**Kick-off: compact air cylinder, 32 mm bore, 100 mm stroke**

We supply automation components to machine builders. They want a double-acting compact pneumatic cylinder for pushing, lifting, clamping and sorting, which can replace any other ISO 21287 unit. Plan for 20,000 a year of this size.

**Fixed interfaces**
- Body 144 mm long. With the rod in, its end stands 6 mm ahead of the front face.
- Both ends: four M6 threads on a 32.5 mm square. An M5 screw must also pass right through at each corner.
- Rear face: 9 H9 centring hole, 2.1 mm deep.
- Rod end: M8 female thread, 16 mm deep, held with a 10 mm spanner.
- Two G1/8 ports.
- Customers' type 8 T-slot magnetic switches must sense both end positions. They fit inside the body's outline, from at least two sides.

**Performance**
- Stroke 100 mm, +1.5/-0.
- At 6 bar, theoretical thrust of 483 N out and at least 370 N in.
- Highest pressure 10 bar, with 804 N out; proof pressure 15 bar.
- At 6 bar it moves 30 kg along its axis, in any attitude, and stops it at either end from 0.16 m/s.
- Up to 500 mm/s with tooling of 2.5 kg, at any pressure up to 10 bar.
- These stops need no outside shock absorber and no adjustment by the user.
- Customers guide side loads themselves, but a stray 20 N across the fully extended rod must do no harm.

**Limits and surroundings**
- Body within 52 x 52 mm; whole cylinder under 650 g.
- Indoor machines, -20 to 80 °C, cycling all shift on filtered air without oil.

Valves, throttles, fittings and switches are the customer's. Processes and suppliers are open.

**Design reasoning**

**What the loads come to**

A 32 mm bore has 804 mm² of area, which gives 483 N at 6 bar and 804 N at 10 bar. A 30 kg load weighs 294 N, or 61% of the outward thrust at 6 bar, so there is some left for friction and acceleration.

The stops are harder. 30 kg at 0.16 m/s carries 0.38 J, and 2.5 kg at 0.5 m/s carries 0.31 J. The air keeps pushing during the landing. The worst push on 30 kg is with the load hanging from the rod at 6 bar: 483 + 294 = 777 N. I size each stop for 0.4 J with 804 N behind it. A hanging 2.5 kg at 10 bar pushes with 25 N more, but brings less energy, so that covers it too.

**Rod diameter**

The rod has to take an M8 thread and 10 mm spanner flats, so 10 mm bar is too small to have flats at all. A 16 mm rod leaves 603 mm² on the front of the piston and only 362 N of return force. At 12 mm the return force is 415 N, and pulling up a hanging 30 kg takes 71% of it.

**Four corners with two jobs**

The standard puts mounting threads at the corners, which is also where the caps want their screws. Tie rods there would block the M5 through-screws. Moving the cap screws to the middle of the sides would put most of them in the switch slots, because there are only 7.3 mm between the bore and the outside.

I use hollow screws instead. Each has M9 x 1 outside to hold the cap and M6 inside for the customer. Two hold each cap on one diagonal, and the other two corners carry M6 threads in the cap itself. The two ends use opposite diagonals, so no corner of the barrel is tapped from both ends. The M6 cores are drilled 5.1 mm, which lets an M5 screw through.

**Barrel and caps from extrusions**

A round tube would need clamp bands for the switches, and those stand out. A steel barrel with slots like these would weigh nearly 800 g alone. An extruded barrel in 6063-T6 gets its six T-slots, screw channels and two hollow chambers from the die. Its section is about 890 mm², so it weighs 890 x 114 x 0.0027 = 274 g, or about 270 g once tapped. The chambers take out about 25 g on the side without slots.

The thinnest wall between slot and bore is 1.8 mm. At 15 bar the hoop stress is 1.5 x 16 / 1.8 = 13 MPa, and about 19 MPa where the lead-in thins the wall to 1.3 mm. Both are low for this alloy, which yields at about 170 MPa.

The caps are slices of a second extrusion, in 6061-T6. Castings would need the same turning for their spigots, recesses and seats, so casting would save little. The slots run on through the caps, because with the rod in, the magnet starts only 3.5 mm from the rear joint. The barrel is 46.6 mm square and the caps 47 mm, so the body rests on its caps. Barrel and caps are anodised.

**Where 13.6 mm of length goes**

The caps take 15 mm each and leave a 114 mm barrel. I draw the travel as 100.4 mm so that length errors don't bring it under 100 mm. That leaves 13.6 mm:

- two spigots of 2.5 mm
- 1 mm of overrun at each end
- 6.6 mm for the piston's rim.

Adjustable air cushions would need a sleeve and a sealed chamber at each end. The front cap has no room for them, as the rod seal and bush fill it to 13.5 mm of its 15 mm.

So each cap holds a polyurethane ring 3.5 mm thick, with about 300 mm² under load. Taking a modulus of 50 MPa, its stiffness is 50 x 300 / 3.5 = 4,300 N/mm. It sinks 0.66 mm and pushes back with 2.8 kN. Metal would meet metal at 1 mm.

To save length, the spigots are hollow. The piston's front boss and the steel plate behind it, 1.5 mm each, land inside them. The piston nut runs into a pocket in the rear cap.

**Piston and sensing**

The piston is turned from 6061-T6, which doesn't short-circuit the magnet's field. A bonded ring magnet, 2.5 mm thick, lies in a 2.6 mm deep nest under the plate, so the nut clamps the plate on the piston's hub and never loads the magnet. The plate is stamped from 1.5 mm S355. It shuts the magnet in, guides its field, serves as the nut's washer and lands on the rear cushion.

The M8 nut, at 12 N·m, clamps with about 8 kN. The rod's smallest section, 6.4 mm across, then sees 8,000 / 32.2 = 250 MPa, so the 303 stainless must be cold-drawn bar. Stopping a hanging 30 kg pulls on this joint with about 2.8 - 0.48 = 2.3 kN. I estimate that 5.4 kN of clamping remains after settling.

**Keeping the rod straight**

An oil-filled sintered bronze bush in the front cap is the first support, and it suits dry air. The second is a split acetal ring on the piston, placed near the rear face to make the span as long as it can be. At full stroke that span is still only 17.6 mm.

A side push of 20 N acts 112 mm beyond the bush. It puts 20 x 112 / 17.6 = 130 N on the ring and about 150 N on the bush. The ring meets the bore at a tilt of about 4 mrad, or 6.5 mrad with the play of the cap and the piston's seat added; the rod would jam across the bush at 8 mrad.

**Seals and the way of the air**

The piston seal is one nitrile ring that works in both directions, squeezed by 12%. The rod seal is one polyurethane piece with a pressure lip and a wiper. It goes in from inside, and the bush shuts it in. O-rings seal the caps and the joint between piston and rod.

Each port leads through 3 mm drillings to a notch in the cushion ring. Three gaps in the ring spread the air under a resting piston. At 500 mm/s the air moves at 804 x 500 / 7.07 = 57 m/s in the drilling. Both ports are on the side without slots, so hoses and switch cables stay apart.

**Moulded and bought parts**

At 20,000 a year, moulds are justified for the cushion ring, rod seal, guide ring and piston seal. The hollow screws, 80,000 a year, are cold headed. Magnet, bush, nut and O-rings are bought.

**Assembly and service**

1. Fit seal, bush, cushion ring and O-ring to the front cap, and cushion ring and O-ring to the rear cap.
2. Hold the rod in a collet. Add its O-ring, the piston with seal, guide ring and magnet, then plate and nut.
3. Slide the piston into the barrel from the front. The guide ring enters first and centres the seal.
4. Slide the front cap over the rod. The rod's 30-degree ramps open the seal.
5. Fit the front screws, then the rear cap and its screws, with thread locker.

An ordinary key undoes the locker, so the piston seal and the O-rings can be replaced. The rod seal is shut in by the pressed bush, so it is replaced together with the front cap.

**Check against the brief**

- **Interfaces:** met, with 144 mm of body, 6 mm of rod, M8 x 16, 10 mm flats, G1/8 ports, the 9 mm centring hole, and the corner pattern with its way through for M5.
- **Body:** met, 47 x 47 mm.
- **Mass:** met, under 600 g. The barrel is 270 g, the caps 115 g, the moving parts 135 g and the screws 35 g; the rest is small.
- **Stroke:** met by calculation at room temperature. Length errors are held to 0.4 mm either way: 0.05 mm on the barrel, 0.03 mm on the piston and on the depth of each cap's recess, 0.1 mm on the plate and 0.08 mm on each cushion ring. The cushions give up to 0.2 mm each at 10 bar, so the stroke stays between 100.0 and 101.2 mm at room temperature. Hot polyurethane gives more. If it loses a third of its stiffness by 80 °C, which must be expected, each cushion gives 0.28 mm and the longest stroke is 100.4 + 0.4 + 0.56 = 101.4 mm. A travel of 100.5 mm with errors of 0.5 mm would reach 101.6 mm, which is 0.1 mm too long. As drawn, only 0.1 mm is to spare on an assumed stiffness, so the stroke at 80 °C isn't shown yet and is still to be tested.
- **Thrust:** met, 483 N out and 415 N in at 6 bar, and 804 N out at 10 bar.
- **Moving 30 kg in any attitude:** takes up to 61% of the thrust out and 71% in. Seal friction is to be tested.
- **Stopping 30 kg and 2.5 kg:** 0.66 mm of the 1 mm is used by calculation at room temperature. With a third less stiffness at 80 °C the ring sinks 0.88 mm, and the length errors of ring, recess and piston or plate can leave only 0.86 mm in front and 0.79 mm at the rear. Metal can then meet metal, so this need stays open: before release, the ring needs a grade that stays stiffer when hot, or the overrun must grow. The polyurethane's stiffness, hot and cold, is to be tested.
- **500 mm/s:** to be tested. Full load and full speed don't go together.
- **15 bar:** met for strength, with 19 MPa at most in the barrel's wall and 1.5 x 804 / 2 = 603 N on each cap screw, against at least 3.8 kN of clamping; leaks are to be tested.
- **20 N side push:** the ring carries 2 MPa. Edge wear in the bush is to be tested.
- **Switches:** slots on three sides, so the fit is met. Switching at both ends is to be tested.
- **-20 to 80 °C, and wear on dry air:** to be tested.

Besides the hot cushion, there are two weak spots. The short span at full stroke is the price of the standard's length, so real side loads need the customer's guide. And with two screws to a cap, a cold, stiff cushion takes an estimated 1.7 kN off each screw's joint, where at least 2.1 kN of clamping remains. The tightening torque of 9 N·m therefore has to be controlled.

design.py (build123d, millimetres) builds the pieces and their assembly, and ends with product, the parts list, where each made piece names the folder of its shop programs. Its other words: bodies: what moves as one, the first standing still; joins: how the copies of a body hold; joints: a tree, each at 0 in the pose drawn; flexible: thin and springy; stops: copies that meet at the end of a range; order: each copy with the way it comes from, and how far; show: about six seconds of the product at work; yearly: how many are made in a year; spec: the ratings, loads, sizes and flows of such a product; drives: what moves each axis; tools: tool points with their payload.

FILE: design.py
"""Compact double-acting air cylinder to ISO 21287: bore 32, stroke 100, female rod thread, elastic cushions, magnetic piston."""
import math

from build123d import *


# Axis
BORE = 32
STROKE = 100
TRAVEL = STROKE + 0.4  # from cushion to cushion: the stroke is held to +1.5/-0, with length errors of 0.4 at most either way
BAR, BAR_MAX = 6, 10  # working and highest pressure
BODY_L = 44 + STROKE  # ISO 21287 ZA
ROD_OUT = 6  # within ISO 21287 WH
OVERRUN = 1  # beyond each end of the stroke, until the piston's metal rim meets the spigot; a cushion gives about 0.7 under 0.4 J and 10 bar

# Extruded outline of caps and barrel
CAP_W, CAP_L = 47, 15
BARREL_W = 46.6
BARREL_L = BODY_L - 2 * CAP_L
CROWN_R, CROWN_FROM = 15, 8  # top and bottom fall away in an arc, from this far inside each side
EDGE_R = 1
SLOT_PITCH = 9.8  # T-slots for type 8 proximity switches
SLOT_FLOOR, SLOT_LEDGE = 17.7, 21.1  # from the axis
SLOT_W, SLOT_MOUTH = 6.8, 5.5
SLOT_R, LEDGE_R = 0.4, 0.3
SLOT_SIDES = (0, 180, -90)  # the fourth side carries the ports
FLUTE_R, FLUTE_PITCH, FLUTES = 0.25, 0.75, 3  # fine flutes in the floor of one slot of the caps

# Corners: ISO 21287 mounting face, 4 x M6 on a square of 32.5
MOUNT = 32.5
MOUNT_THREAD, MOUNT_PITCH = 6, 1
MOUNT_CORE = 5.1  # ISO 21287 RR: the threads' cores pass an M5 screw for through mounting
MOUNT_SINK_D, MOUNT_SINK_L = 9, 5
SCREW_AT = [(MOUNT / 2, -MOUNT / 2), (-MOUNT / 2, MOUNT / 2)]
OPEN_AT = [(x, -y) for x, y in SCREW_AT]
BREAK = 0.2  # on the mouths of holes
LEAD = 0.3  # lead-in of fits

# Collar screw
HEAD_D, HEAD_L, HEAD_R = 11.5, 7, 0.5
HEAD_SINK_D, HEAD_SINK_L = 12.5, 7.2
SOCKET_AF, SOCKET_L = 8.15, 4  # double hexagon for a key of 8
SOCKET_MOUTH_D, SOCKET_CONE_D = 9.6, 8
SOCKET_STEP_L = 1  # a round step between the socket's floor and the cone of the thread
SCREW_THREAD, SCREW_PITCH = 9, 1  # class 10.9, tightened to 9 N m
SCREW_L, SCREW_THREAD_L, SCREW_POINT = 22, 17, 0.6
SCREW_HOLE = SCREW_THREAD + 0.5

# Barrel
CHANNEL_D = 7.2  # as extruded, with stock for the threads' cores
CORE_D, CORE_L, CHANNEL_TAP_L = SCREW_THREAD - SCREW_PITCH, 19, 16  # placed from the finished bore
BORE_LEAD, BORE_LEAD_L = 0.5, 0.85  # opens wider than the piston seal, and ends under the cap's O-ring
CHAMBER_WALL, CHAMBER_BORE_WALL, CHAMBER_R = 1.8, 2.2, 1  # two lightening chambers in the port side

# Inner side of the caps
CAP_RING_D, CAP_RING_CORD = 29, 1.5
SPIGOT_D, SPIGOT_L = BORE - 0.06, 2.5
SPIGOT_GROOVE_D, SPIGOT_GROOVE_W = 29.8, 1.8  # squeezes the O-ring by 25% in the bore, and by 21% where the air pushes it toward the lead-in
RECESS_D, RECESS_Z = 27.6, 13.5  # for the cushion ring
UNDERCUT_D, UNDERCUT_W = RECESS_D + 0.8, 1  # holds the cushion ring
PORT_THREAD, PORT_PITCH, PORT_DRILL = 9.728, 0.907, 8.8  # G1/8 to ISO 228
PORT_Y, PORT_Z = -6, 8.2  # off centre, away from the collar screw: above the axis at the rear, below it at the front
PORT_THREAD_L, PORT_DRILL_L = 8, 9.5
AIR_D, AIR_R = 3, 11.5  # drilling from the port to the floor of the recess
AIR_ANGLE = 180 - math.degrees(math.asin(PORT_Y / AIR_R))
AIR_X = AIR_R * math.cos(math.radians(AIR_ANGLE))
AIR_OVER = AIR_D / 4  # where the drillings meet, the one from the recess runs this far past the other's axis, and the one from the port stops this far short
PEG_HOLE_L = 2  # opposite the air drilling
DRILL_POINT = 140

# Rear cap
CENTRING_D, CENTRING_L = 9, 2.1  # H9, for a centring pin or sleeve of 9
POCKET_D, POCKET_Z = 17, 5  # room for the piston nut

# Front cap, rod bush and rod seal
MOUTH_D, MOUTH_L = 14.5, 1.2
GLAND_D = 16.5  # open from inside; the bush closes it
BUSH_D, BUSH_L = 18, 8  # ISO 2795 sintered bush 12 x 18 x 8, in a seat of H7
BUSH_PRESS = 0.05  # oversize of both its diameters as supplied; pressed in over a sizing mandrel, its bore is 12.02
BUSH_Z = RECESS_Z - BUSH_L
LIP_PRESS, LIP_T = 0.3, 0.65  # how far a lip stands into what it seals on, and its thickness
LIP_BACK, LIP_BACK_L = 0.2, 0.4  # beyond its sealing edge a lip falls back to its end
WIPER_PRESS, WIPER_T = 0.25, 0.6
HEEL_L, INNER_LIP_L, OUTER_LIP_L, SEAL_PLAY = 1.8, 1.9, 2.2, 0.1

# Cushion ring: 300 mm2 take 0.4 J and 10 bar with 2.8 kN, at 19% strain
CUSHION_ID, CUSHION_D, CUSHION_L = 17.6, RECESS_D - 0.8, 3.5
CUSHION_RIM_D, CUSHION_RIM_L = UNDERCUT_D - 0.1, UNDERCUT_W - 0.2
CUSHION_GAPS, CUSHION_GAP_W, CUSHION_GAP_L = 3, 2.5, 1.2  # let the air past a resting piston
PEG_D, PEG_L = AIR_D - 0.2, PEG_HOLE_L - 0.5  # keeps the notch over the air drilling

# Piston, from its rear face: land, guide ring, land, seal, land, boss
PISTON_D, PISTON_BORE = BORE - 0.4, 9
RIM_L = BARREL_L - TRAVEL - 2 * (SPIGOT_L + OVERRUN)
BOSS_D, BOSS_L = CUSHION_D, CAP_L + SPIGOT_L + OVERRUN - RECESS_Z - CUSHION_L
PISTON_L = RIM_L + BOSS_L
GUIDE_D, GUIDE_T, GUIDE_L, GUIDE_GAP = BORE - 0.08, 1.5, 2, 1.2  # meets the bore before the rod can cock in its bush
GUIDE_ID = GUIDE_D - 2 * GUIDE_T
GUIDE_Z, GUIDE_GROOVE_W = 1.65, GUIDE_L + 0.1
SEAL_Z, SEAL_GROOVE_D, SEAL_GROOVE_W = 4.6, 27, 2.4
SEAL_D, SEAL_ID, SEAL_L = BORE + 0.5, SEAL_GROOVE_D - 0.2, 2  # squeezed by 12%
BEAD_H, BEAD_W = 0.5, 1.5
MAGNET_D, MAGNET_ID, MAGNET_L = 25, 17, 2.5
HUB_D, NEST_D, NEST_L = MAGNET_ID - 0.2, MAGNET_D + 0.4, MAGNET_L + 0.1  # the nut clamps the plate on the hub, never on the magnet
PLATE_D, PLATE_T, PLATE_HOLE = BOSS_D, BOSS_L, 8.2
NUT_THREAD, NUT_PITCH, NUT_AF, NUT_L = 8, 1.25, 13, 6.8  # ISO 4032 M8, tightened to 12 N m for 8 kN

# Piston rod
ROD_D, ROD_PLAY = 12, 0.04
ROD_THREAD, ROD_PITCH, ROD_THREAD_L = 8, 1.25, 16  # ISO 21287 KF and AF
ROD_DRILL, ROD_DRILL_L = 6.8, 20
ROD_AF, ROD_FLAT_L, ROD_CHAMFER = 10, 4, 0.5
RAMP = 30  # the rod's end and the run-out of its flats lift the seal's lips at this angle
SEAT_D, SEAT_L = PISTON_BORE - 0.03, 6
ROD_RING_D, ROD_RING_CORD = 6.5, 1.5
ROD_GROOVE_D, ROD_GROOVE_W, ROD_GROOVE_AT = 6.6, 2, 3  # squeezes the O-ring by about 20%
RELIEF_D, RELIEF_L = 6.4, 2.5
STUD_L, STUD_CHAMFER = 18.5, 0.8

# Places along the axis, from the rear face, with the rod retracted
AXIS_Z = CAP_W / 2
PLATE_Y = RECESS_Z + CUSHION_L
PISTON_Y = PLATE_Y + PLATE_T
SHOULDER_Y = PISTON_Y + PISTON_L
ROD_L = BODY_L + ROD_OUT - SHOULDER_Y

BELOW = (Align.CENTER, Align.CENTER, Align.MIN)


def half_section(*corners):
    """A sketch of (radius, z) corners, to revolve about Z."""
    with BuildSketch(Plane.XZ) as sketch:
        with BuildLine():
            Polyline(*corners, close=True)
        make_face()
    return sketch.sketch


def point_length(d):
    """Length of a drill's point."""
    return d / 2 / math.tan(math.radians(DRILL_POINT / 2))


def ramp_length(rise):
    """Length of a ramp that lifts a seal's lip."""
    return rise / math.tan(math.radians(RAMP))


def slotted_square(width):
    """The outline that caps and barrel share."""
    half = width / 2
    drop = CROWN_R - math.sqrt(CROWN_R**2 - CROWN_FROM**2)
    with BuildSketch() as sketch:
        with BuildLine():
            Polyline((half, half - drop), (half, 0), (0, 0), (0, half), (half - CROWN_FROM, half))
            RadiusArc((half - CROWN_FROM, half), (half, half - drop), CROWN_R)
        make_face()
        fillet(sketch.vertices().group_by(Axis.X)[-1].sort_by(Axis.Y)[-1], EDGE_R)
        mirror(about=Plane.YZ)
        mirror(about=Plane.XZ)
        with Locations([Rot(Z=side) for side in SLOT_SIDES]):
            with Locations((-SLOT_PITCH / 2, SLOT_FLOOR), (SLOT_PITCH / 2, SLOT_FLOOR)):
                Rectangle(SLOT_W, SLOT_LEDGE - SLOT_FLOOR, align=(Align.CENTER, Align.MIN), mode=Mode.SUBTRACT)
                Rectangle(SLOT_MOUTH, half, align=(Align.CENTER, Align.MIN), mode=Mode.SUBTRACT)
        for level, radius in ((SLOT_FLOOR, SLOT_R), (SLOT_LEDGE, LEDGE_R), (half, SLOT_R)):
            fillet([v for v in sketch.vertices() if min(abs(v.X), abs(v.Y)) < SLOT_PITCH and math.isclose(max(abs(v.X), abs(v.Y)), level)], radius)
    return sketch.sketch


def cap_section():
    """The solid extrusion that both caps are cut from."""
    outline = slotted_square(CAP_W)
    with BuildSketch() as sketch:
        add(outline)
        with Locations((-SLOT_PITCH / 2, -SLOT_FLOOR)):
            with GridLocations(FLUTE_PITCH, 0, FLUTES, 1):
                Circle(FLUTE_R, mode=Mode.SUBTRACT)
    return sketch.sketch


def barrel_section(bore=BORE):
    """The hollow extrusion: bore, four screw channels, two chambers."""
    outline = slotted_square(BARREL_W)
    with BuildSketch() as chambers:
        with Locations((CHAMBER_WALL - BARREL_W / 2, 0)):
            Rectangle((BARREL_W - MOUNT) / 2, MOUNT, align=(Align.MIN, Align.CENTER))
        Circle(BORE / 2 + CHAMBER_BORE_WALL, mode=Mode.SUBTRACT)
        Rectangle(BARREL_W, CHAMBER_WALL, mode=Mode.SUBTRACT)
        with GridLocations(MOUNT, MOUNT, 2, 2):
            Circle(SCREW_THREAD / 2 + CHAMBER_WALL, mode=Mode.SUBTRACT)
        fillet(chambers.vertices(), CHAMBER_R)
    with BuildSketch() as sketch:
        add(outline)
        Circle(bore / 2, mode=Mode.SUBTRACT)
        with GridLocations(MOUNT, MOUNT, 2, 2):
            Circle(CHANNEL_D / 2, mode=Mode.SUBTRACT)
        add(chambers.sketch, mode=Mode.SUBTRACT)
    return sketch.sketch


def socket_section():
    """Twelve points: two hexagons, 30 degrees apart."""
    with BuildSketch() as sketch:
        RegularPolygon(SOCKET_AF / 2, 6, major_radius=False)
        RegularPolygon(SOCKET_AF / 2, 6, major_radius=False, rotation=30)
    return sketch.sketch


def make_barrel():
    section = barrel_section()
    lead_in = half_section((0, 0), (BORE / 2 + BORE_LEAD, 0), (BORE / 2, BORE_LEAD_L), (BORE / 2, BARREL_L - BORE_LEAD_L), (BORE / 2 + BORE_LEAD, BARREL_L), (0, BARREL_L))
    with BuildPart() as barrel:
        extrude(section, BARREL_L)
        revolve(lead_in, Axis.Z, mode=Mode.SUBTRACT)
        # each end is tapped on one diagonal
        with Locations(Plane.XY.offset(BARREL_L), Plane((0, 0, 0), x_dir=(1, 0, 0), z_dir=(0, 0, -1))):
            with Locations(OPEN_AT):
                Hole(CORE_D / 2, CORE_L)
                CounterSinkHole(SCREW_THREAD / 2, SCREW_THREAD / 2 + BREAK, CHANNEL_TAP_L, 90)
    return barrel.part


def drilling(depth):
    """An air drilling from z = 0, with the drill's point."""
    return half_section((0, 0), (AIR_D / 2, 0), (AIR_D / 2, depth), (0, depth + point_length(AIR_D)))


def cap_blank():
    """What both caps share: spigot, recess, corner holes, port and air way. The outer face is z = 0."""
    section = cap_section()
    top, land = CAP_L + SPIGOT_L, CAP_L + SPIGOT_GROOVE_W
    spigot = half_section((0, CAP_L), (SPIGOT_GROOVE_D / 2, CAP_L), (SPIGOT_GROOVE_D / 2, land), (SPIGOT_D / 2, land), (SPIGOT_D / 2, top - BREAK), (SPIGOT_D / 2 - BREAK, top), (0, top))
    recess = half_section((0, RECESS_Z), (UNDERCUT_D / 2, RECESS_Z), (UNDERCUT_D / 2, RECESS_Z + UNDERCUT_W), (RECESS_D / 2, RECESS_Z + UNDERCUT_W), (RECESS_D / 2, top - LEAD), (RECESS_D / 2 + LEAD, top), (0, top))
    port = half_section((0, 0), (PORT_THREAD / 2 + BREAK, 0), (PORT_THREAD / 2, BREAK), (PORT_THREAD / 2, PORT_THREAD_L), (PORT_DRILL / 2, PORT_THREAD_L), (PORT_DRILL / 2, PORT_DRILL_L), (0, PORT_DRILL_L + point_length(PORT_DRILL)))
    outer_face = Plane((0, 0, 0), x_dir=(1, 0, 0), z_dir=(0, 0, -1))
    port_face = Plane((-CAP_W / 2, PORT_Y, PORT_Z), z_dir=(1, 0, 0))
    # air from the port, round a corner, to the notch of the cushion ring
    across = port_face, drilling(CAP_W / 2 + AIR_X - AIR_OVER)
    along = Plane((AIR_X, PORT_Y, RECESS_Z), z_dir=(0, 0, -1)), drilling(RECESS_Z - PORT_Z + AIR_OVER)
    peg_hole = Plane((-AIR_X, -PORT_Y, RECESS_Z), z_dir=(0, 0, -1)), drilling(PEG_HOLE_L)
    with BuildPart() as cap:
        extrude(section, CAP_L)
        revolve(spigot, Axis.Z)
        revolve(recess, Axis.Z, mode=Mode.SUBTRACT)
        with Locations([outer_face.location * Pos(x, -y) for x, y in SCREW_AT]):
            CounterSinkHole(HEAD_SINK_D / 2, HEAD_SINK_D / 2 + BREAK, HEAD_SINK_L, 90)
            Hole(SCREW_HOLE / 2)
        with Locations([outer_face.location * Pos(x, -y) for x, y in OPEN_AT]):
            CounterSinkHole(MOUNT_SINK_D / 2, MOUNT_SINK_D / 2 + BREAK, MOUNT_SINK_L, 90)
            with Locations((0, 0, -MOUNT_SINK_L)):
                CounterSinkHole(MOUNT_THREAD / 2, MOUNT_THREAD / 2 + BREAK, CAP_L, 90)
        for mouth, hole in ((port_face, port), across, along, peg_hole):
            revolve(mouth * hole, Axis(mouth.origin, mouth.z_dir), mode=Mode.SUBTRACT)
    return cap.part


def make_rear_cap():
    blank = cap_blank()
    pocket = half_section((0, POCKET_Z), (POCKET_D / 2, POCKET_Z), (POCKET_D / 2, RECESS_Z - LEAD), (POCKET_D / 2 + LEAD, RECESS_Z), (0, RECESS_Z))
    centring = half_section((0, 0), (CENTRING_D / 2 + BREAK, 0), (CENTRING_D / 2, BREAK), (CENTRING_D / 2, CENTRING_L), (0, CENTRING_L))
    with BuildPart() as cap:
        add(blank)
        revolve(pocket, Axis.Z, mode=Mode.SUBTRACT)
        revolve(centring, Axis.Z, mode=Mode.SUBTRACT)
    return cap.part


def make_front_cap():
    """The rod's way widens inward in steps: mouth, gland for the seal, seat for the bush."""
    blank = cap_blank()
    rod_way = half_section((0, 0), (MOUTH_D / 2 + BREAK, 0), (MOUTH_D / 2, BREAK), (MOUTH_D / 2, MOUTH_L),
                           (GLAND_D / 2, MOUTH_L), (GLAND_D / 2, BUSH_Z - ramp_length(BREAK)), (GLAND_D / 2 + BREAK, BUSH_Z),
                           (BUSH_D / 2, BUSH_Z), (BUSH_D / 2, RECESS_Z - LEAD), (BUSH_D / 2 + LEAD, RECESS_Z), (0, RECESS_Z))
    with BuildPart() as cap:
        add(blank)
        revolve(rod_way, Axis.Z, mode=Mode.SUBTRACT)
    return cap.part


def make_collar_screw():
    """Hollow screw: holds a cap to the barrel and gives a mounting thread. The face under the head is z = 0."""
    socket = socket_section()
    with BuildPart() as screw:
        Cylinder(HEAD_D / 2, HEAD_L, align=BELOW)
        fillet(screw.edges().filter_by(GeomType.CIRCLE).sort_by(Axis.Z)[-1], HEAD_R)
        with Locations((0, 0, -SCREW_L)):
            Cylinder(SCREW_THREAD / 2, SCREW_L, align=BELOW)
        chamfer(screw.edges().filter_by(GeomType.CIRCLE).sort_by(Axis.Z)[0], SCREW_POINT)
        extrude(Plane.XY.offset(HEAD_L) * socket, -SOCKET_L, mode=Mode.SUBTRACT)
        with Locations((0, 0, HEAD_L)):
            CounterSinkHole(MOUNT_THREAD / 2, SOCKET_MOUTH_D / 2, SOCKET_L, 90)
        with Locations((0, 0, HEAD_L - SOCKET_L)):
            Hole(SOCKET_CONE_D / 2, SOCKET_STEP_L)
        with Locations((0, 0, HEAD_L - SOCKET_L - SOCKET_STEP_L)):
            CounterSinkHole(MOUNT_THREAD / 2, SOCKET_CONE_D / 2, counter_sink_angle=90)
    return screw.part


def make_piston_rod():
    """The shoulder that the piston bears on is z = 0."""
    r, seat, stud = (ROD_D - ROD_PLAY) / 2, SEAT_D / 2, NUT_THREAD / 2
    groove_top, groove_bottom, thread_top = -ROD_GROOVE_AT + ROD_GROOVE_W / 2, -ROD_GROOVE_AT - ROD_GROOVE_W / 2, -SEAT_L - RELIEF_L
    shaft = half_section((0, ROD_L), (r - ROD_CHAMFER, ROD_L), (r, ROD_L - ramp_length(ROD_CHAMFER)), (r, 0), (seat, 0),
                         (seat, groove_top), (ROD_GROOVE_D / 2, groove_top), (ROD_GROOVE_D / 2, groove_bottom), (seat, groove_bottom),
                         (seat, LEAD - SEAT_L), (seat - LEAD, -SEAT_L), (RELIEF_D / 2, -SEAT_L), (RELIEF_D / 2, thread_top), (stud, thread_top),
                         (stud, STUD_CHAMFER - STUD_L), (stud - STUD_CHAMFER, -STUD_L), (0, -STUD_L))
    core = half_section((0, ROD_L), (ROD_DRILL / 2, ROD_L), (ROD_DRILL / 2, ROD_L - ROD_DRILL_L), (0, ROD_L - ROD_DRILL_L - point_length(ROD_DRILL)))
    flat = half_section((ROD_AF / 2, ROD_L), (ROD_AF / 2, ROD_L - ROD_FLAT_L), (ROD_D, ROD_L - ROD_FLAT_L - ramp_length(ROD_D - ROD_AF / 2)), (ROD_D, ROD_L))
    with BuildPart() as rod:
        revolve(shaft, Axis.Z)
        revolve(core, Axis.Z, mode=Mode.SUBTRACT)
        with Locations((0, 0, ROD_L)):
            CounterSinkHole(ROD_THREAD / 2, ROD_THREAD / 2 + BREAK, ROD_THREAD_L, 90)
        # four spanner flats that run out in ramps
        for side in (0, 90, 180, 270):
            extrude(Rot(Z=side) * flat, ROD_D / 2, both=True, mode=Mode.SUBTRACT)
    return rod.part


def make_piston():
    """Seal and guide ring each lie in a groove of their own, and the magnet in the rear face, z = 0. The boss lands on the front cushion."""
    bore, rim, boss = PISTON_BORE / 2, PISTON_D / 2, BOSS_D / 2
    section = half_section((bore + LEAD, 0), (HUB_D / 2 - LEAD, 0), (HUB_D / 2, LEAD), (HUB_D / 2, NEST_L), (NEST_D / 2, NEST_L), (NEST_D / 2, 0),
                           (rim - LEAD, 0), (rim, LEAD), (rim, RIM_L - LEAD), (rim - LEAD, RIM_L), (boss, RIM_L), (boss, PISTON_L - BREAK), (boss - BREAK, PISTON_L),
                           (bore + LEAD, PISTON_L), (bore, PISTON_L - LEAD), (bore, LEAD))
    with BuildPart() as piston:
        revolve(section, Axis.Z)
        with BuildSketch(Plane.XZ):
            for root, at, width in ((GUIDE_ID, GUIDE_Z, GUIDE_GROOVE_W), (SEAL_GROOVE_D, SEAL_Z, SEAL_GROOVE_W)):
                with Locations((root / 2, at)):
                    Rectangle(rim, width, align=(Align.MIN, Align.CENTER))
        revolve(axis=Axis.Z, mode=Mode.SUBTRACT)
    return piston.part


def make_pole_plate():
    """Shuts the magnet in, is the nut's washer, and lands on the rear cushion."""
    with BuildPart() as plate:
        Cylinder(PLATE_D / 2, PLATE_T, align=BELOW)
        Hole(PLATE_HOLE / 2)
    return plate.part


def make_ring_magnet():
    with BuildPart() as magnet:
        Cylinder(MAGNET_D / 2, MAGNET_L, align=BELOW)
        Hole(MAGNET_ID / 2)
    return magnet.part


def make_piston_seal():
    """A compact double-acting seal: one round bead runs in the bore, the other sits on the groove's floor."""
    inner, outer, side, bead = SEAL_ID / 2 + BEAD_H, SEAL_D / 2 - BEAD_H, SEAL_L / 2, BEAD_W / 2
    with BuildPart() as seal:
        with BuildSketch(Plane.XZ):
            with BuildLine():
                for way in (1, -1):
                    Polyline((inner, way * bead), (inner, way * side), (outer, way * side), (outer, way * bead))
                ThreePointArc((outer, -bead), (SEAL_D / 2, 0), (outer, bead))
                ThreePointArc((inner, -bead), (SEAL_ID / 2, 0), (inner, bead))
            make_face()
        revolve(axis=Axis.Z)
    return seal.part


def make_guide_ring():
    with BuildPart() as ring:
        with BuildSketch():
            Circle(GUIDE_D / 2)
            Circle(GUIDE_ID / 2, mode=Mode.SUBTRACT)
            Rectangle(GUIDE_D, GUIDE_GAP, align=(Align.MAX, Align.CENTER), mode=Mode.SUBTRACT)
        extrude(amount=GUIDE_L / 2, both=True)
    return ring.part


def make_cushion_ring():
    """The rim snaps into the cap's undercut. The air comes up through the notch and spreads along three gaps."""
    section = half_section((CUSHION_ID / 2, 0), (CUSHION_RIM_D / 2 - LEAD, 0), (CUSHION_RIM_D / 2, LEAD), (CUSHION_RIM_D / 2, CUSHION_RIM_L),
                           (CUSHION_D / 2, CUSHION_RIM_L), (CUSHION_D / 2, CUSHION_L), (CUSHION_ID / 2, CUSHION_L))
    with BuildPart() as cushion:
        revolve(section, Axis.Z)
        with BuildSketch(Plane.XY.offset(CUSHION_L)):
            with PolarLocations(CUSHION_D / 2, CUSHION_GAPS):
                Rectangle(CUSHION_D / 2, CUSHION_GAP_W)
        extrude(amount=-CUSHION_GAP_L, mode=Mode.SUBTRACT)
        with BuildSketch():
            SlotCenterPoint((CUSHION_RIM_D / 2, 0), (AIR_R, 0), AIR_D)
        extrude(amount=CUSHION_L, mode=Mode.SUBTRACT)
        with Locations((-AIR_R, 0, -PEG_L)):
            Cylinder(PEG_D / 2, PEG_L, align=BELOW)
        chamfer(cushion.edges().sort_by(Axis.Z)[0], LEAD)
    return cushion.part


def make_rod_seal():
    """A U-ring whose lips face the air, with a wiper that fills the cap's mouth. The cap's outer face is z = 0."""
    rod, gland, root = ROD_D / 2, GLAND_D / 2, MOUTH_L + HEEL_L
    inner, outer, middle = rod - LIP_PRESS, gland + LIP_PRESS, (rod + gland) / 2
    inner_end, outer_end, hollow = root + INNER_LIP_L, root + OUTER_LIP_L, (gland - rod) / 2 - SEAL_PLAY - LIP_T
    with BuildPart() as seal:
        with BuildSketch(Plane.XZ):
            with BuildLine():
                Polyline((middle - hollow, root + hollow), (inner + LIP_BACK + LIP_T, inner_end), (inner + LIP_BACK, inner_end), (inner, inner_end - LIP_BACK_L),
                         (rod + SEAL_PLAY, root), (rod + SEAL_PLAY, MOUTH_L), (rod - WIPER_PRESS, SEAL_PLAY), (rod + WIPER_T, SEAL_PLAY),
                         (MOUTH_D / 2 - SEAL_PLAY, WIPER_T), (MOUTH_D / 2 - SEAL_PLAY, MOUTH_L), (gland - SEAL_PLAY, MOUTH_L), (gland - SEAL_PLAY, root),
                         (outer, outer_end - LIP_BACK_L), (outer - LIP_BACK, outer_end), (outer - LIP_BACK - LIP_T, outer_end), (middle + hollow, root + hollow))
                ThreePointArc((middle + hollow, root + hollow), (middle, root + SEAL_PLAY), (middle - hollow, root + hollow))
            make_face()
        revolve(axis=Axis.Z)
    return seal.part


def make_rod_bush():
    with BuildPart() as bush:
        Cylinder((BUSH_D + BUSH_PRESS) / 2, BUSH_L, align=BELOW)
        Hole((ROD_D + BUSH_PRESS) / 2)
        chamfer(bush.edges().filter_by(GeomType.CIRCLE), LEAD)
    return bush.part


def make_piston_nut():
    corner = NUT_AF / 2 / math.cos(math.radians(30))
    bevel = (corner - NUT_AF / 2) * math.tan(math.radians(30))
    crown = half_section((NUT_THREAD / 2, 0), (NUT_AF / 2, 0), (corner, bevel), (corner, NUT_L - bevel), (NUT_AF / 2, NUT_L), (NUT_THREAD / 2, NUT_L))
    with BuildPart() as nut:
        with BuildSketch():
            RegularPolygon(corner, 6)
        extrude(amount=NUT_L)
        revolve(crown, Axis.Z, mode=Mode.INTERSECT)
    return nut.part


def o_ring(d, cord):
    # at its catalogue size; in its groove it is stretched and squeezed
    with BuildPart() as ring:
        Torus((d + cord) / 2, cord / 2)
    return ring.part


def make_cap_o_ring():
    return o_ring(CAP_RING_D, CAP_RING_CORD)


def make_rod_o_ring():
    return o_ring(ROD_RING_D, ROD_RING_CORD)


def forward(y):
    """On the axis at y, with the piece's z toward the rod's end."""
    return Location((0, y, AXIS_Z), (-90, 0, 0))


def backward(y):
    """On the axis at y, turned over so that the plain side stays on the left."""
    return Location((0, y, AXIS_Z), (90, 0, 0))


if __name__ == "__main__":
    ends = [forward(0), backward(BODY_L)]
    screw, cushion, cap_ring = make_collar_screw(), make_cushion_ring(), make_cap_o_ring()
    assembly = Compound(children=[
        forward(CAP_L) * make_barrel(),  # Barrel-1
        ends[0] * make_rear_cap(),  # Rear cap-1
        ends[1] * make_front_cap(),  # Front cap-1
        *[end * Location((x, y, HEAD_SINK_L), (180, 0, 0)) * screw for end in ends for x, y in SCREW_AT],  # Collar screw
        *[end * Pos(Z=CAP_L + SPIGOT_GROOVE_W / 2) * cap_ring for end in ends],  # Cap O-ring
        *[end * Pos(Z=RECESS_Z) * Rot(Z=AIR_ANGLE) * cushion for end in ends],  # Cushion ring
        ends[1] * Pos(Z=BUSH_Z) * make_rod_bush(),  # Rod bush-1
        ends[1] * make_rod_seal(),  # Rod seal-1
        forward(SHOULDER_Y) * Rot(Z=45) * make_piston_rod(),  # Piston rod-1
        forward(SHOULDER_Y - ROD_GROOVE_AT) * make_rod_o_ring(),  # Rod O-ring-1
        forward(PISTON_Y) * make_piston(),  # Piston-1
        forward(PISTON_Y + SEAL_Z) * make_piston_seal(),  # Piston seal-1
        forward(PISTON_Y + GUIDE_Z) * make_guide_ring(),  # Guide ring-1
        forward(PISTON_Y) * make_ring_magnet(),  # Ring magnet-1
        forward(PLATE_Y) * make_pole_plate(),  # Pole plate-1
        backward(PLATE_Y) * make_piston_nut(),  # Piston nut-1
    ])

# Thrust in newtons for each bar: at 6 bar, 483 N out, and 415 N in on the ring round the rod
PUSH = math.pi / 4 * BORE**2 / 10
ROD_END = [0, BODY_L + ROD_OUT, AXIS_Z]
REAR_PORT = [-CAP_W / 2 + 1, PORT_Z, AXIS_Z - PORT_Y]
FRONT_PORT = [-CAP_W / 2 + 1, BODY_L - PORT_Z, AXIS_Z + PORT_Y]
MID_BORE = [(BORE + ROD_D) / 4, BODY_L / 2, AXIS_Z]
FROM_REAR, FROM_FRONT = [0, -1, 0], [0, 1, 0]


def thread(male, d, pitch, start, end):
    return {"male": male, "d": d, "pitch": pitch, "from": list(start), "to": list(end)}


CAP_THREADS = [thread(False, PORT_THREAD, PORT_PITCH, (-CAP_W / 2, PORT_Y, PORT_Z), (PORT_THREAD_L - CAP_W / 2, PORT_Y, PORT_Z)),
               *(thread(False, MOUNT_THREAD, MOUNT_PITCH, (x, y, MOUNT_SINK_L), (x, y, CAP_L)) for x, y in OPEN_AT)]

product = {
    "name": "Compact pneumatic cylinder, bore 32, stroke 100",
    "yearly": 20000,  # of this bore and stroke
    "pieces": {
        "Barrel": {"folder": "barrel", "material": "aluminium 6063-T6", "finish": "#ececee anodised aluminium",
                   "threads": [thread(False, SCREW_THREAD, SCREW_PITCH, (x, y, 0), (x, y, CHANNEL_TAP_L)) for x, y in SCREW_AT]
                   + [thread(False, SCREW_THREAD, SCREW_PITCH, (x, y, BARREL_L), (x, y, BARREL_L - CHANNEL_TAP_L)) for x, y in OPEN_AT]},
        "Rear cap": {"folder": "rear_cap", "material": "aluminium 6061-T6", "finish": "#e2e2e4 anodised aluminium", "threads": CAP_THREADS},
        "Front cap": {"folder": "front_cap", "material": "aluminium 6061-T6", "finish": "#e2e2e4 anodised aluminium", "threads": CAP_THREADS},
        "Collar screw": {"folder": "collar_screw", "material": "bolt steel 23MnB4", "finish": "zinc steel",
                         "threads": [thread(True, SCREW_THREAD, SCREW_PITCH, (0, 0, SCREW_THREAD_L - SCREW_L), (0, 0, -SCREW_L)),
                                     thread(False, MOUNT_THREAD, MOUNT_PITCH, (0, 0, HEAD_L - SOCKET_L - SOCKET_STEP_L - (SOCKET_CONE_D - MOUNT_THREAD) / 2), (0, 0, -SCREW_L))]},
        "Piston rod": {"folder": "piston_rod", "material": "stainless steel 303", "finish": "stainless steel",  # cold-drawn bar
                       "threads": [thread(True, NUT_THREAD, NUT_PITCH, (0, 0, -SEAT_L - RELIEF_L), (0, 0, -STUD_L)),
                                   thread(False, ROD_THREAD, ROD_PITCH, (0, 0, ROD_L), (0, 0, ROD_L - ROD_THREAD_L))]},
        "Piston": {"folder": "piston", "material": "aluminium 6061-T6", "finish": "aluminium"},
        "Pole plate": {"folder": "pole_plate", "material": "structural steel S355", "finish": "zinc steel"},
        "Piston seal": {"folder": "piston_seal", "material": "rubber NBR", "finish": "black rubber"},  # 70 Shore A
        "Guide ring": {"folder": "guide_ring", "material": "acetal (POM)", "finish": "black plastic", "flexible": True},
        "Cushion ring": {"folder": "cushion_ring", "material": "TPU", "finish": "#d9a441 plastic"},  # 95 Shore A
        "Rod seal": {"folder": "rod_seal", "material": "TPU", "finish": "#2a2024 plastic"},  # 90 Shore A
        "Ring magnet": {"bought": "ring magnet 25 x 17 x 2.5, bonded NdFeB, axially magnetised", "material": "bonded NdFeB", "finish": "dark grey paint", "grams": 4},
        "Rod bush": {"bought": "plain bearing bush ISO 2795 12 x 18 x 8, oil-filled sintered bronze", "material": "sintered bronze", "finish": "bronze", "grams": 7.4},
        "Piston nut": {"bought": "ISO4032 M8", "finish": "zinc steel"},  # class 8
        "Cap O-ring": {"bought": "ORING 29x1.5", "material": "rubber NBR"},
        "Rod O-ring": {"bought": "ORING 6.5x1.5", "material": "rubber NBR"},
    },
    "bodies": {
        "housing": ["Barrel-1"],
        "rod": ["Piston rod-1", "Rod O-ring-1", "Piston-1", "Pole plate-1", "Ring magnet-1", "Piston seal-1", "Guide ring-1", "Piston nut-1"],
    },
    "joins": [
        ["Rod bush-1", "Front cap-1", "press"],
        ["Cushion ring-1", "Rear cap-1", "snap"],
        ["Cushion ring-2", "Front cap-1", "snap"],
        ["Pole plate-1", "Ring magnet-1", "magnet"],
        ["Piston nut-1", "Piston rod-1", "glue"],
        *[[f"Collar screw-{n}", "Barrel-1", "glue"] for n in (1, 2, 3, 4)],
    ],
    # The rod slides under air and is free to spin.
    "joints": [{"name": "stroke", "type": "turn-slide", "on": "housing", "moves": "rod", "at": [0, PISTON_Y, AXIS_Z], "axis": [0, 1, 0], "range": {"slide": [0, TRAVEL]}}],
    "stops": [
        {"joint": "stroke.slide", "at": 0, "between": ["Pole plate-1", "Cushion ring-1"]},
        {"joint": "stroke.slide", "at": TRAVEL, "between": ["Piston-1", "Cushion ring-2"]},
    ],
    # Supply: compressed air from an outside 5/2 valve; the rear port extends, the front port retracts. Nothing is electric: switches in the slots are the user's.
    # The ratings are those of the outward stroke at 6 and 10 bar; inward they are 415 and 691 N
    "drives": [{"joint": "stroke.slide", "by": ["Barrel-1", "Piston-1"], "rated": round(PUSH * BAR), "peak": round(PUSH * BAR_MAX), "speed": 500, "brake": False}],
    # The payload acts along the axis only, with 60% of the thrust at 6 bar, and lands at 0.16 m/s at most; a load across the rod needs an outside guide
    "tools": [{"on": "Piston rod-1", "at": ROD_END, "payload_kg": 30}],
    # Piston seal and O-rings are pushed over a cone into their grooves, and so is the guide ring, which opens at its gap
    "order": [
        {"put": ["Barrel-1"]},
        {"group": "piston and rod", "steps": [
            {"put": ["Piston rod-1"]},  # in a collet
            {"put": ["Rod O-ring-1"], "from": FROM_REAR, "travel": 25},
            {"group": "piston", "steps": [
                {"put": ["Piston-1"]},
                {"put": ["Piston seal-1"], "from": FROM_FRONT, "travel": 10},
                {"put": ["Guide ring-1"], "from": FROM_REAR, "travel": 10},
                {"put": ["Ring magnet-1"], "from": FROM_REAR, "travel": 10},
            ]},
            {"put": ["@piston"], "from": FROM_REAR, "travel": 25},
            {"put": ["Pole plate-1"], "from": FROM_REAR, "travel": 15},
            {"put": ["Piston nut-1"], "from": FROM_REAR, "travel": 12},
        ]},
        {"put": ["@piston and rod"], "from": FROM_FRONT, "travel": BODY_L},  # the guide ring goes first and centres the seal
        {"group": "front end", "steps": [
            {"put": ["Front cap-1"]},
            {"put": ["Rod seal-1"], "from": FROM_REAR, "travel": 20},  # heel first, through the bush's seat
            {"put": ["Rod bush-1"], "from": FROM_REAR, "travel": 15},
            {"put": ["Cushion ring-2"], "from": FROM_REAR, "travel": 10},
            {"put": ["Cap O-ring-2"], "from": FROM_REAR, "travel": 10},
        ]},
        {"put": ["@front end"], "from": FROM_FRONT, "travel": 30},  # the bush centres the rod, and the rod's ramps open the seal
        {"put": ["Collar screw-3", "Collar screw-4"], "from": FROM_FRONT, "travel": 35},
        {"group": "rear end", "steps": [
            {"put": ["Rear cap-1"]},
            {"put": ["Cushion ring-1"], "from": FROM_FRONT, "travel": 10},
            {"put": ["Cap O-ring-1"], "from": FROM_FRONT, "travel": 10},
        ]},
        {"put": ["@rear end"], "from": FROM_REAR, "travel": 20},
        {"put": ["Collar screw-1", "Collar screw-2"], "from": FROM_REAR, "travel": 35},
    ],
    "show": [
        {"move": {"stroke.slide": TRAVEL}, "seconds": 2},
        {"move": {"stroke.slide": 0}, "seconds": 1.6},
        {"move": {"stroke.slide": TRAVEL}, "seconds": 1.2},
        {"move": {"stroke.slide": 0}, "seconds": 1.2},
    ],
    "spec": {
        "size": [CAP_W, BODY_L + ROD_OUT, CAP_W],
        "grams": 504,
        "mates": [["Rear cap-1", "G1/8"], ["Front cap-1", "G1/8"], ["Piston rod-1", "M8"], ["Rear cap-1", "holes 32.5"], ["Front cap-1", "holes 32.5"]],
        "work": [{"drive": "stroke.slide", "by": "fluid", "out": "stroke.slide", "travel": STROKE, "newtons": round(0.7 * PUSH * BAR), "rated": round(PUSH * BAR)}],
        # Each port feeds a closed chamber, so "out" is a point in the bore that the piston passes
        "flows": [
            {"of": "air", "bar": BAR_MAX, "in": REAR_PORT, "out": MID_BORE, "open": {"stroke.slide": TRAVEL}, "shut": {"stroke.slide": 0}, "bore": 2.5},
            {"of": "air", "bar": BAR_MAX, "in": FRONT_PORT, "out": MID_BORE, "open": {"stroke.slide": 0}, "shut": {"stroke.slide": TRAVEL}, "bore": 2.5},
        ],
        "loads": [{"in": "Barrel-1", "bar": 1.5 * BAR_MAX}, {"joint": "stroke.slide", "newtons": round(PUSH * BAR_MAX)}],  # proof pressure, highest thrust
    },
}
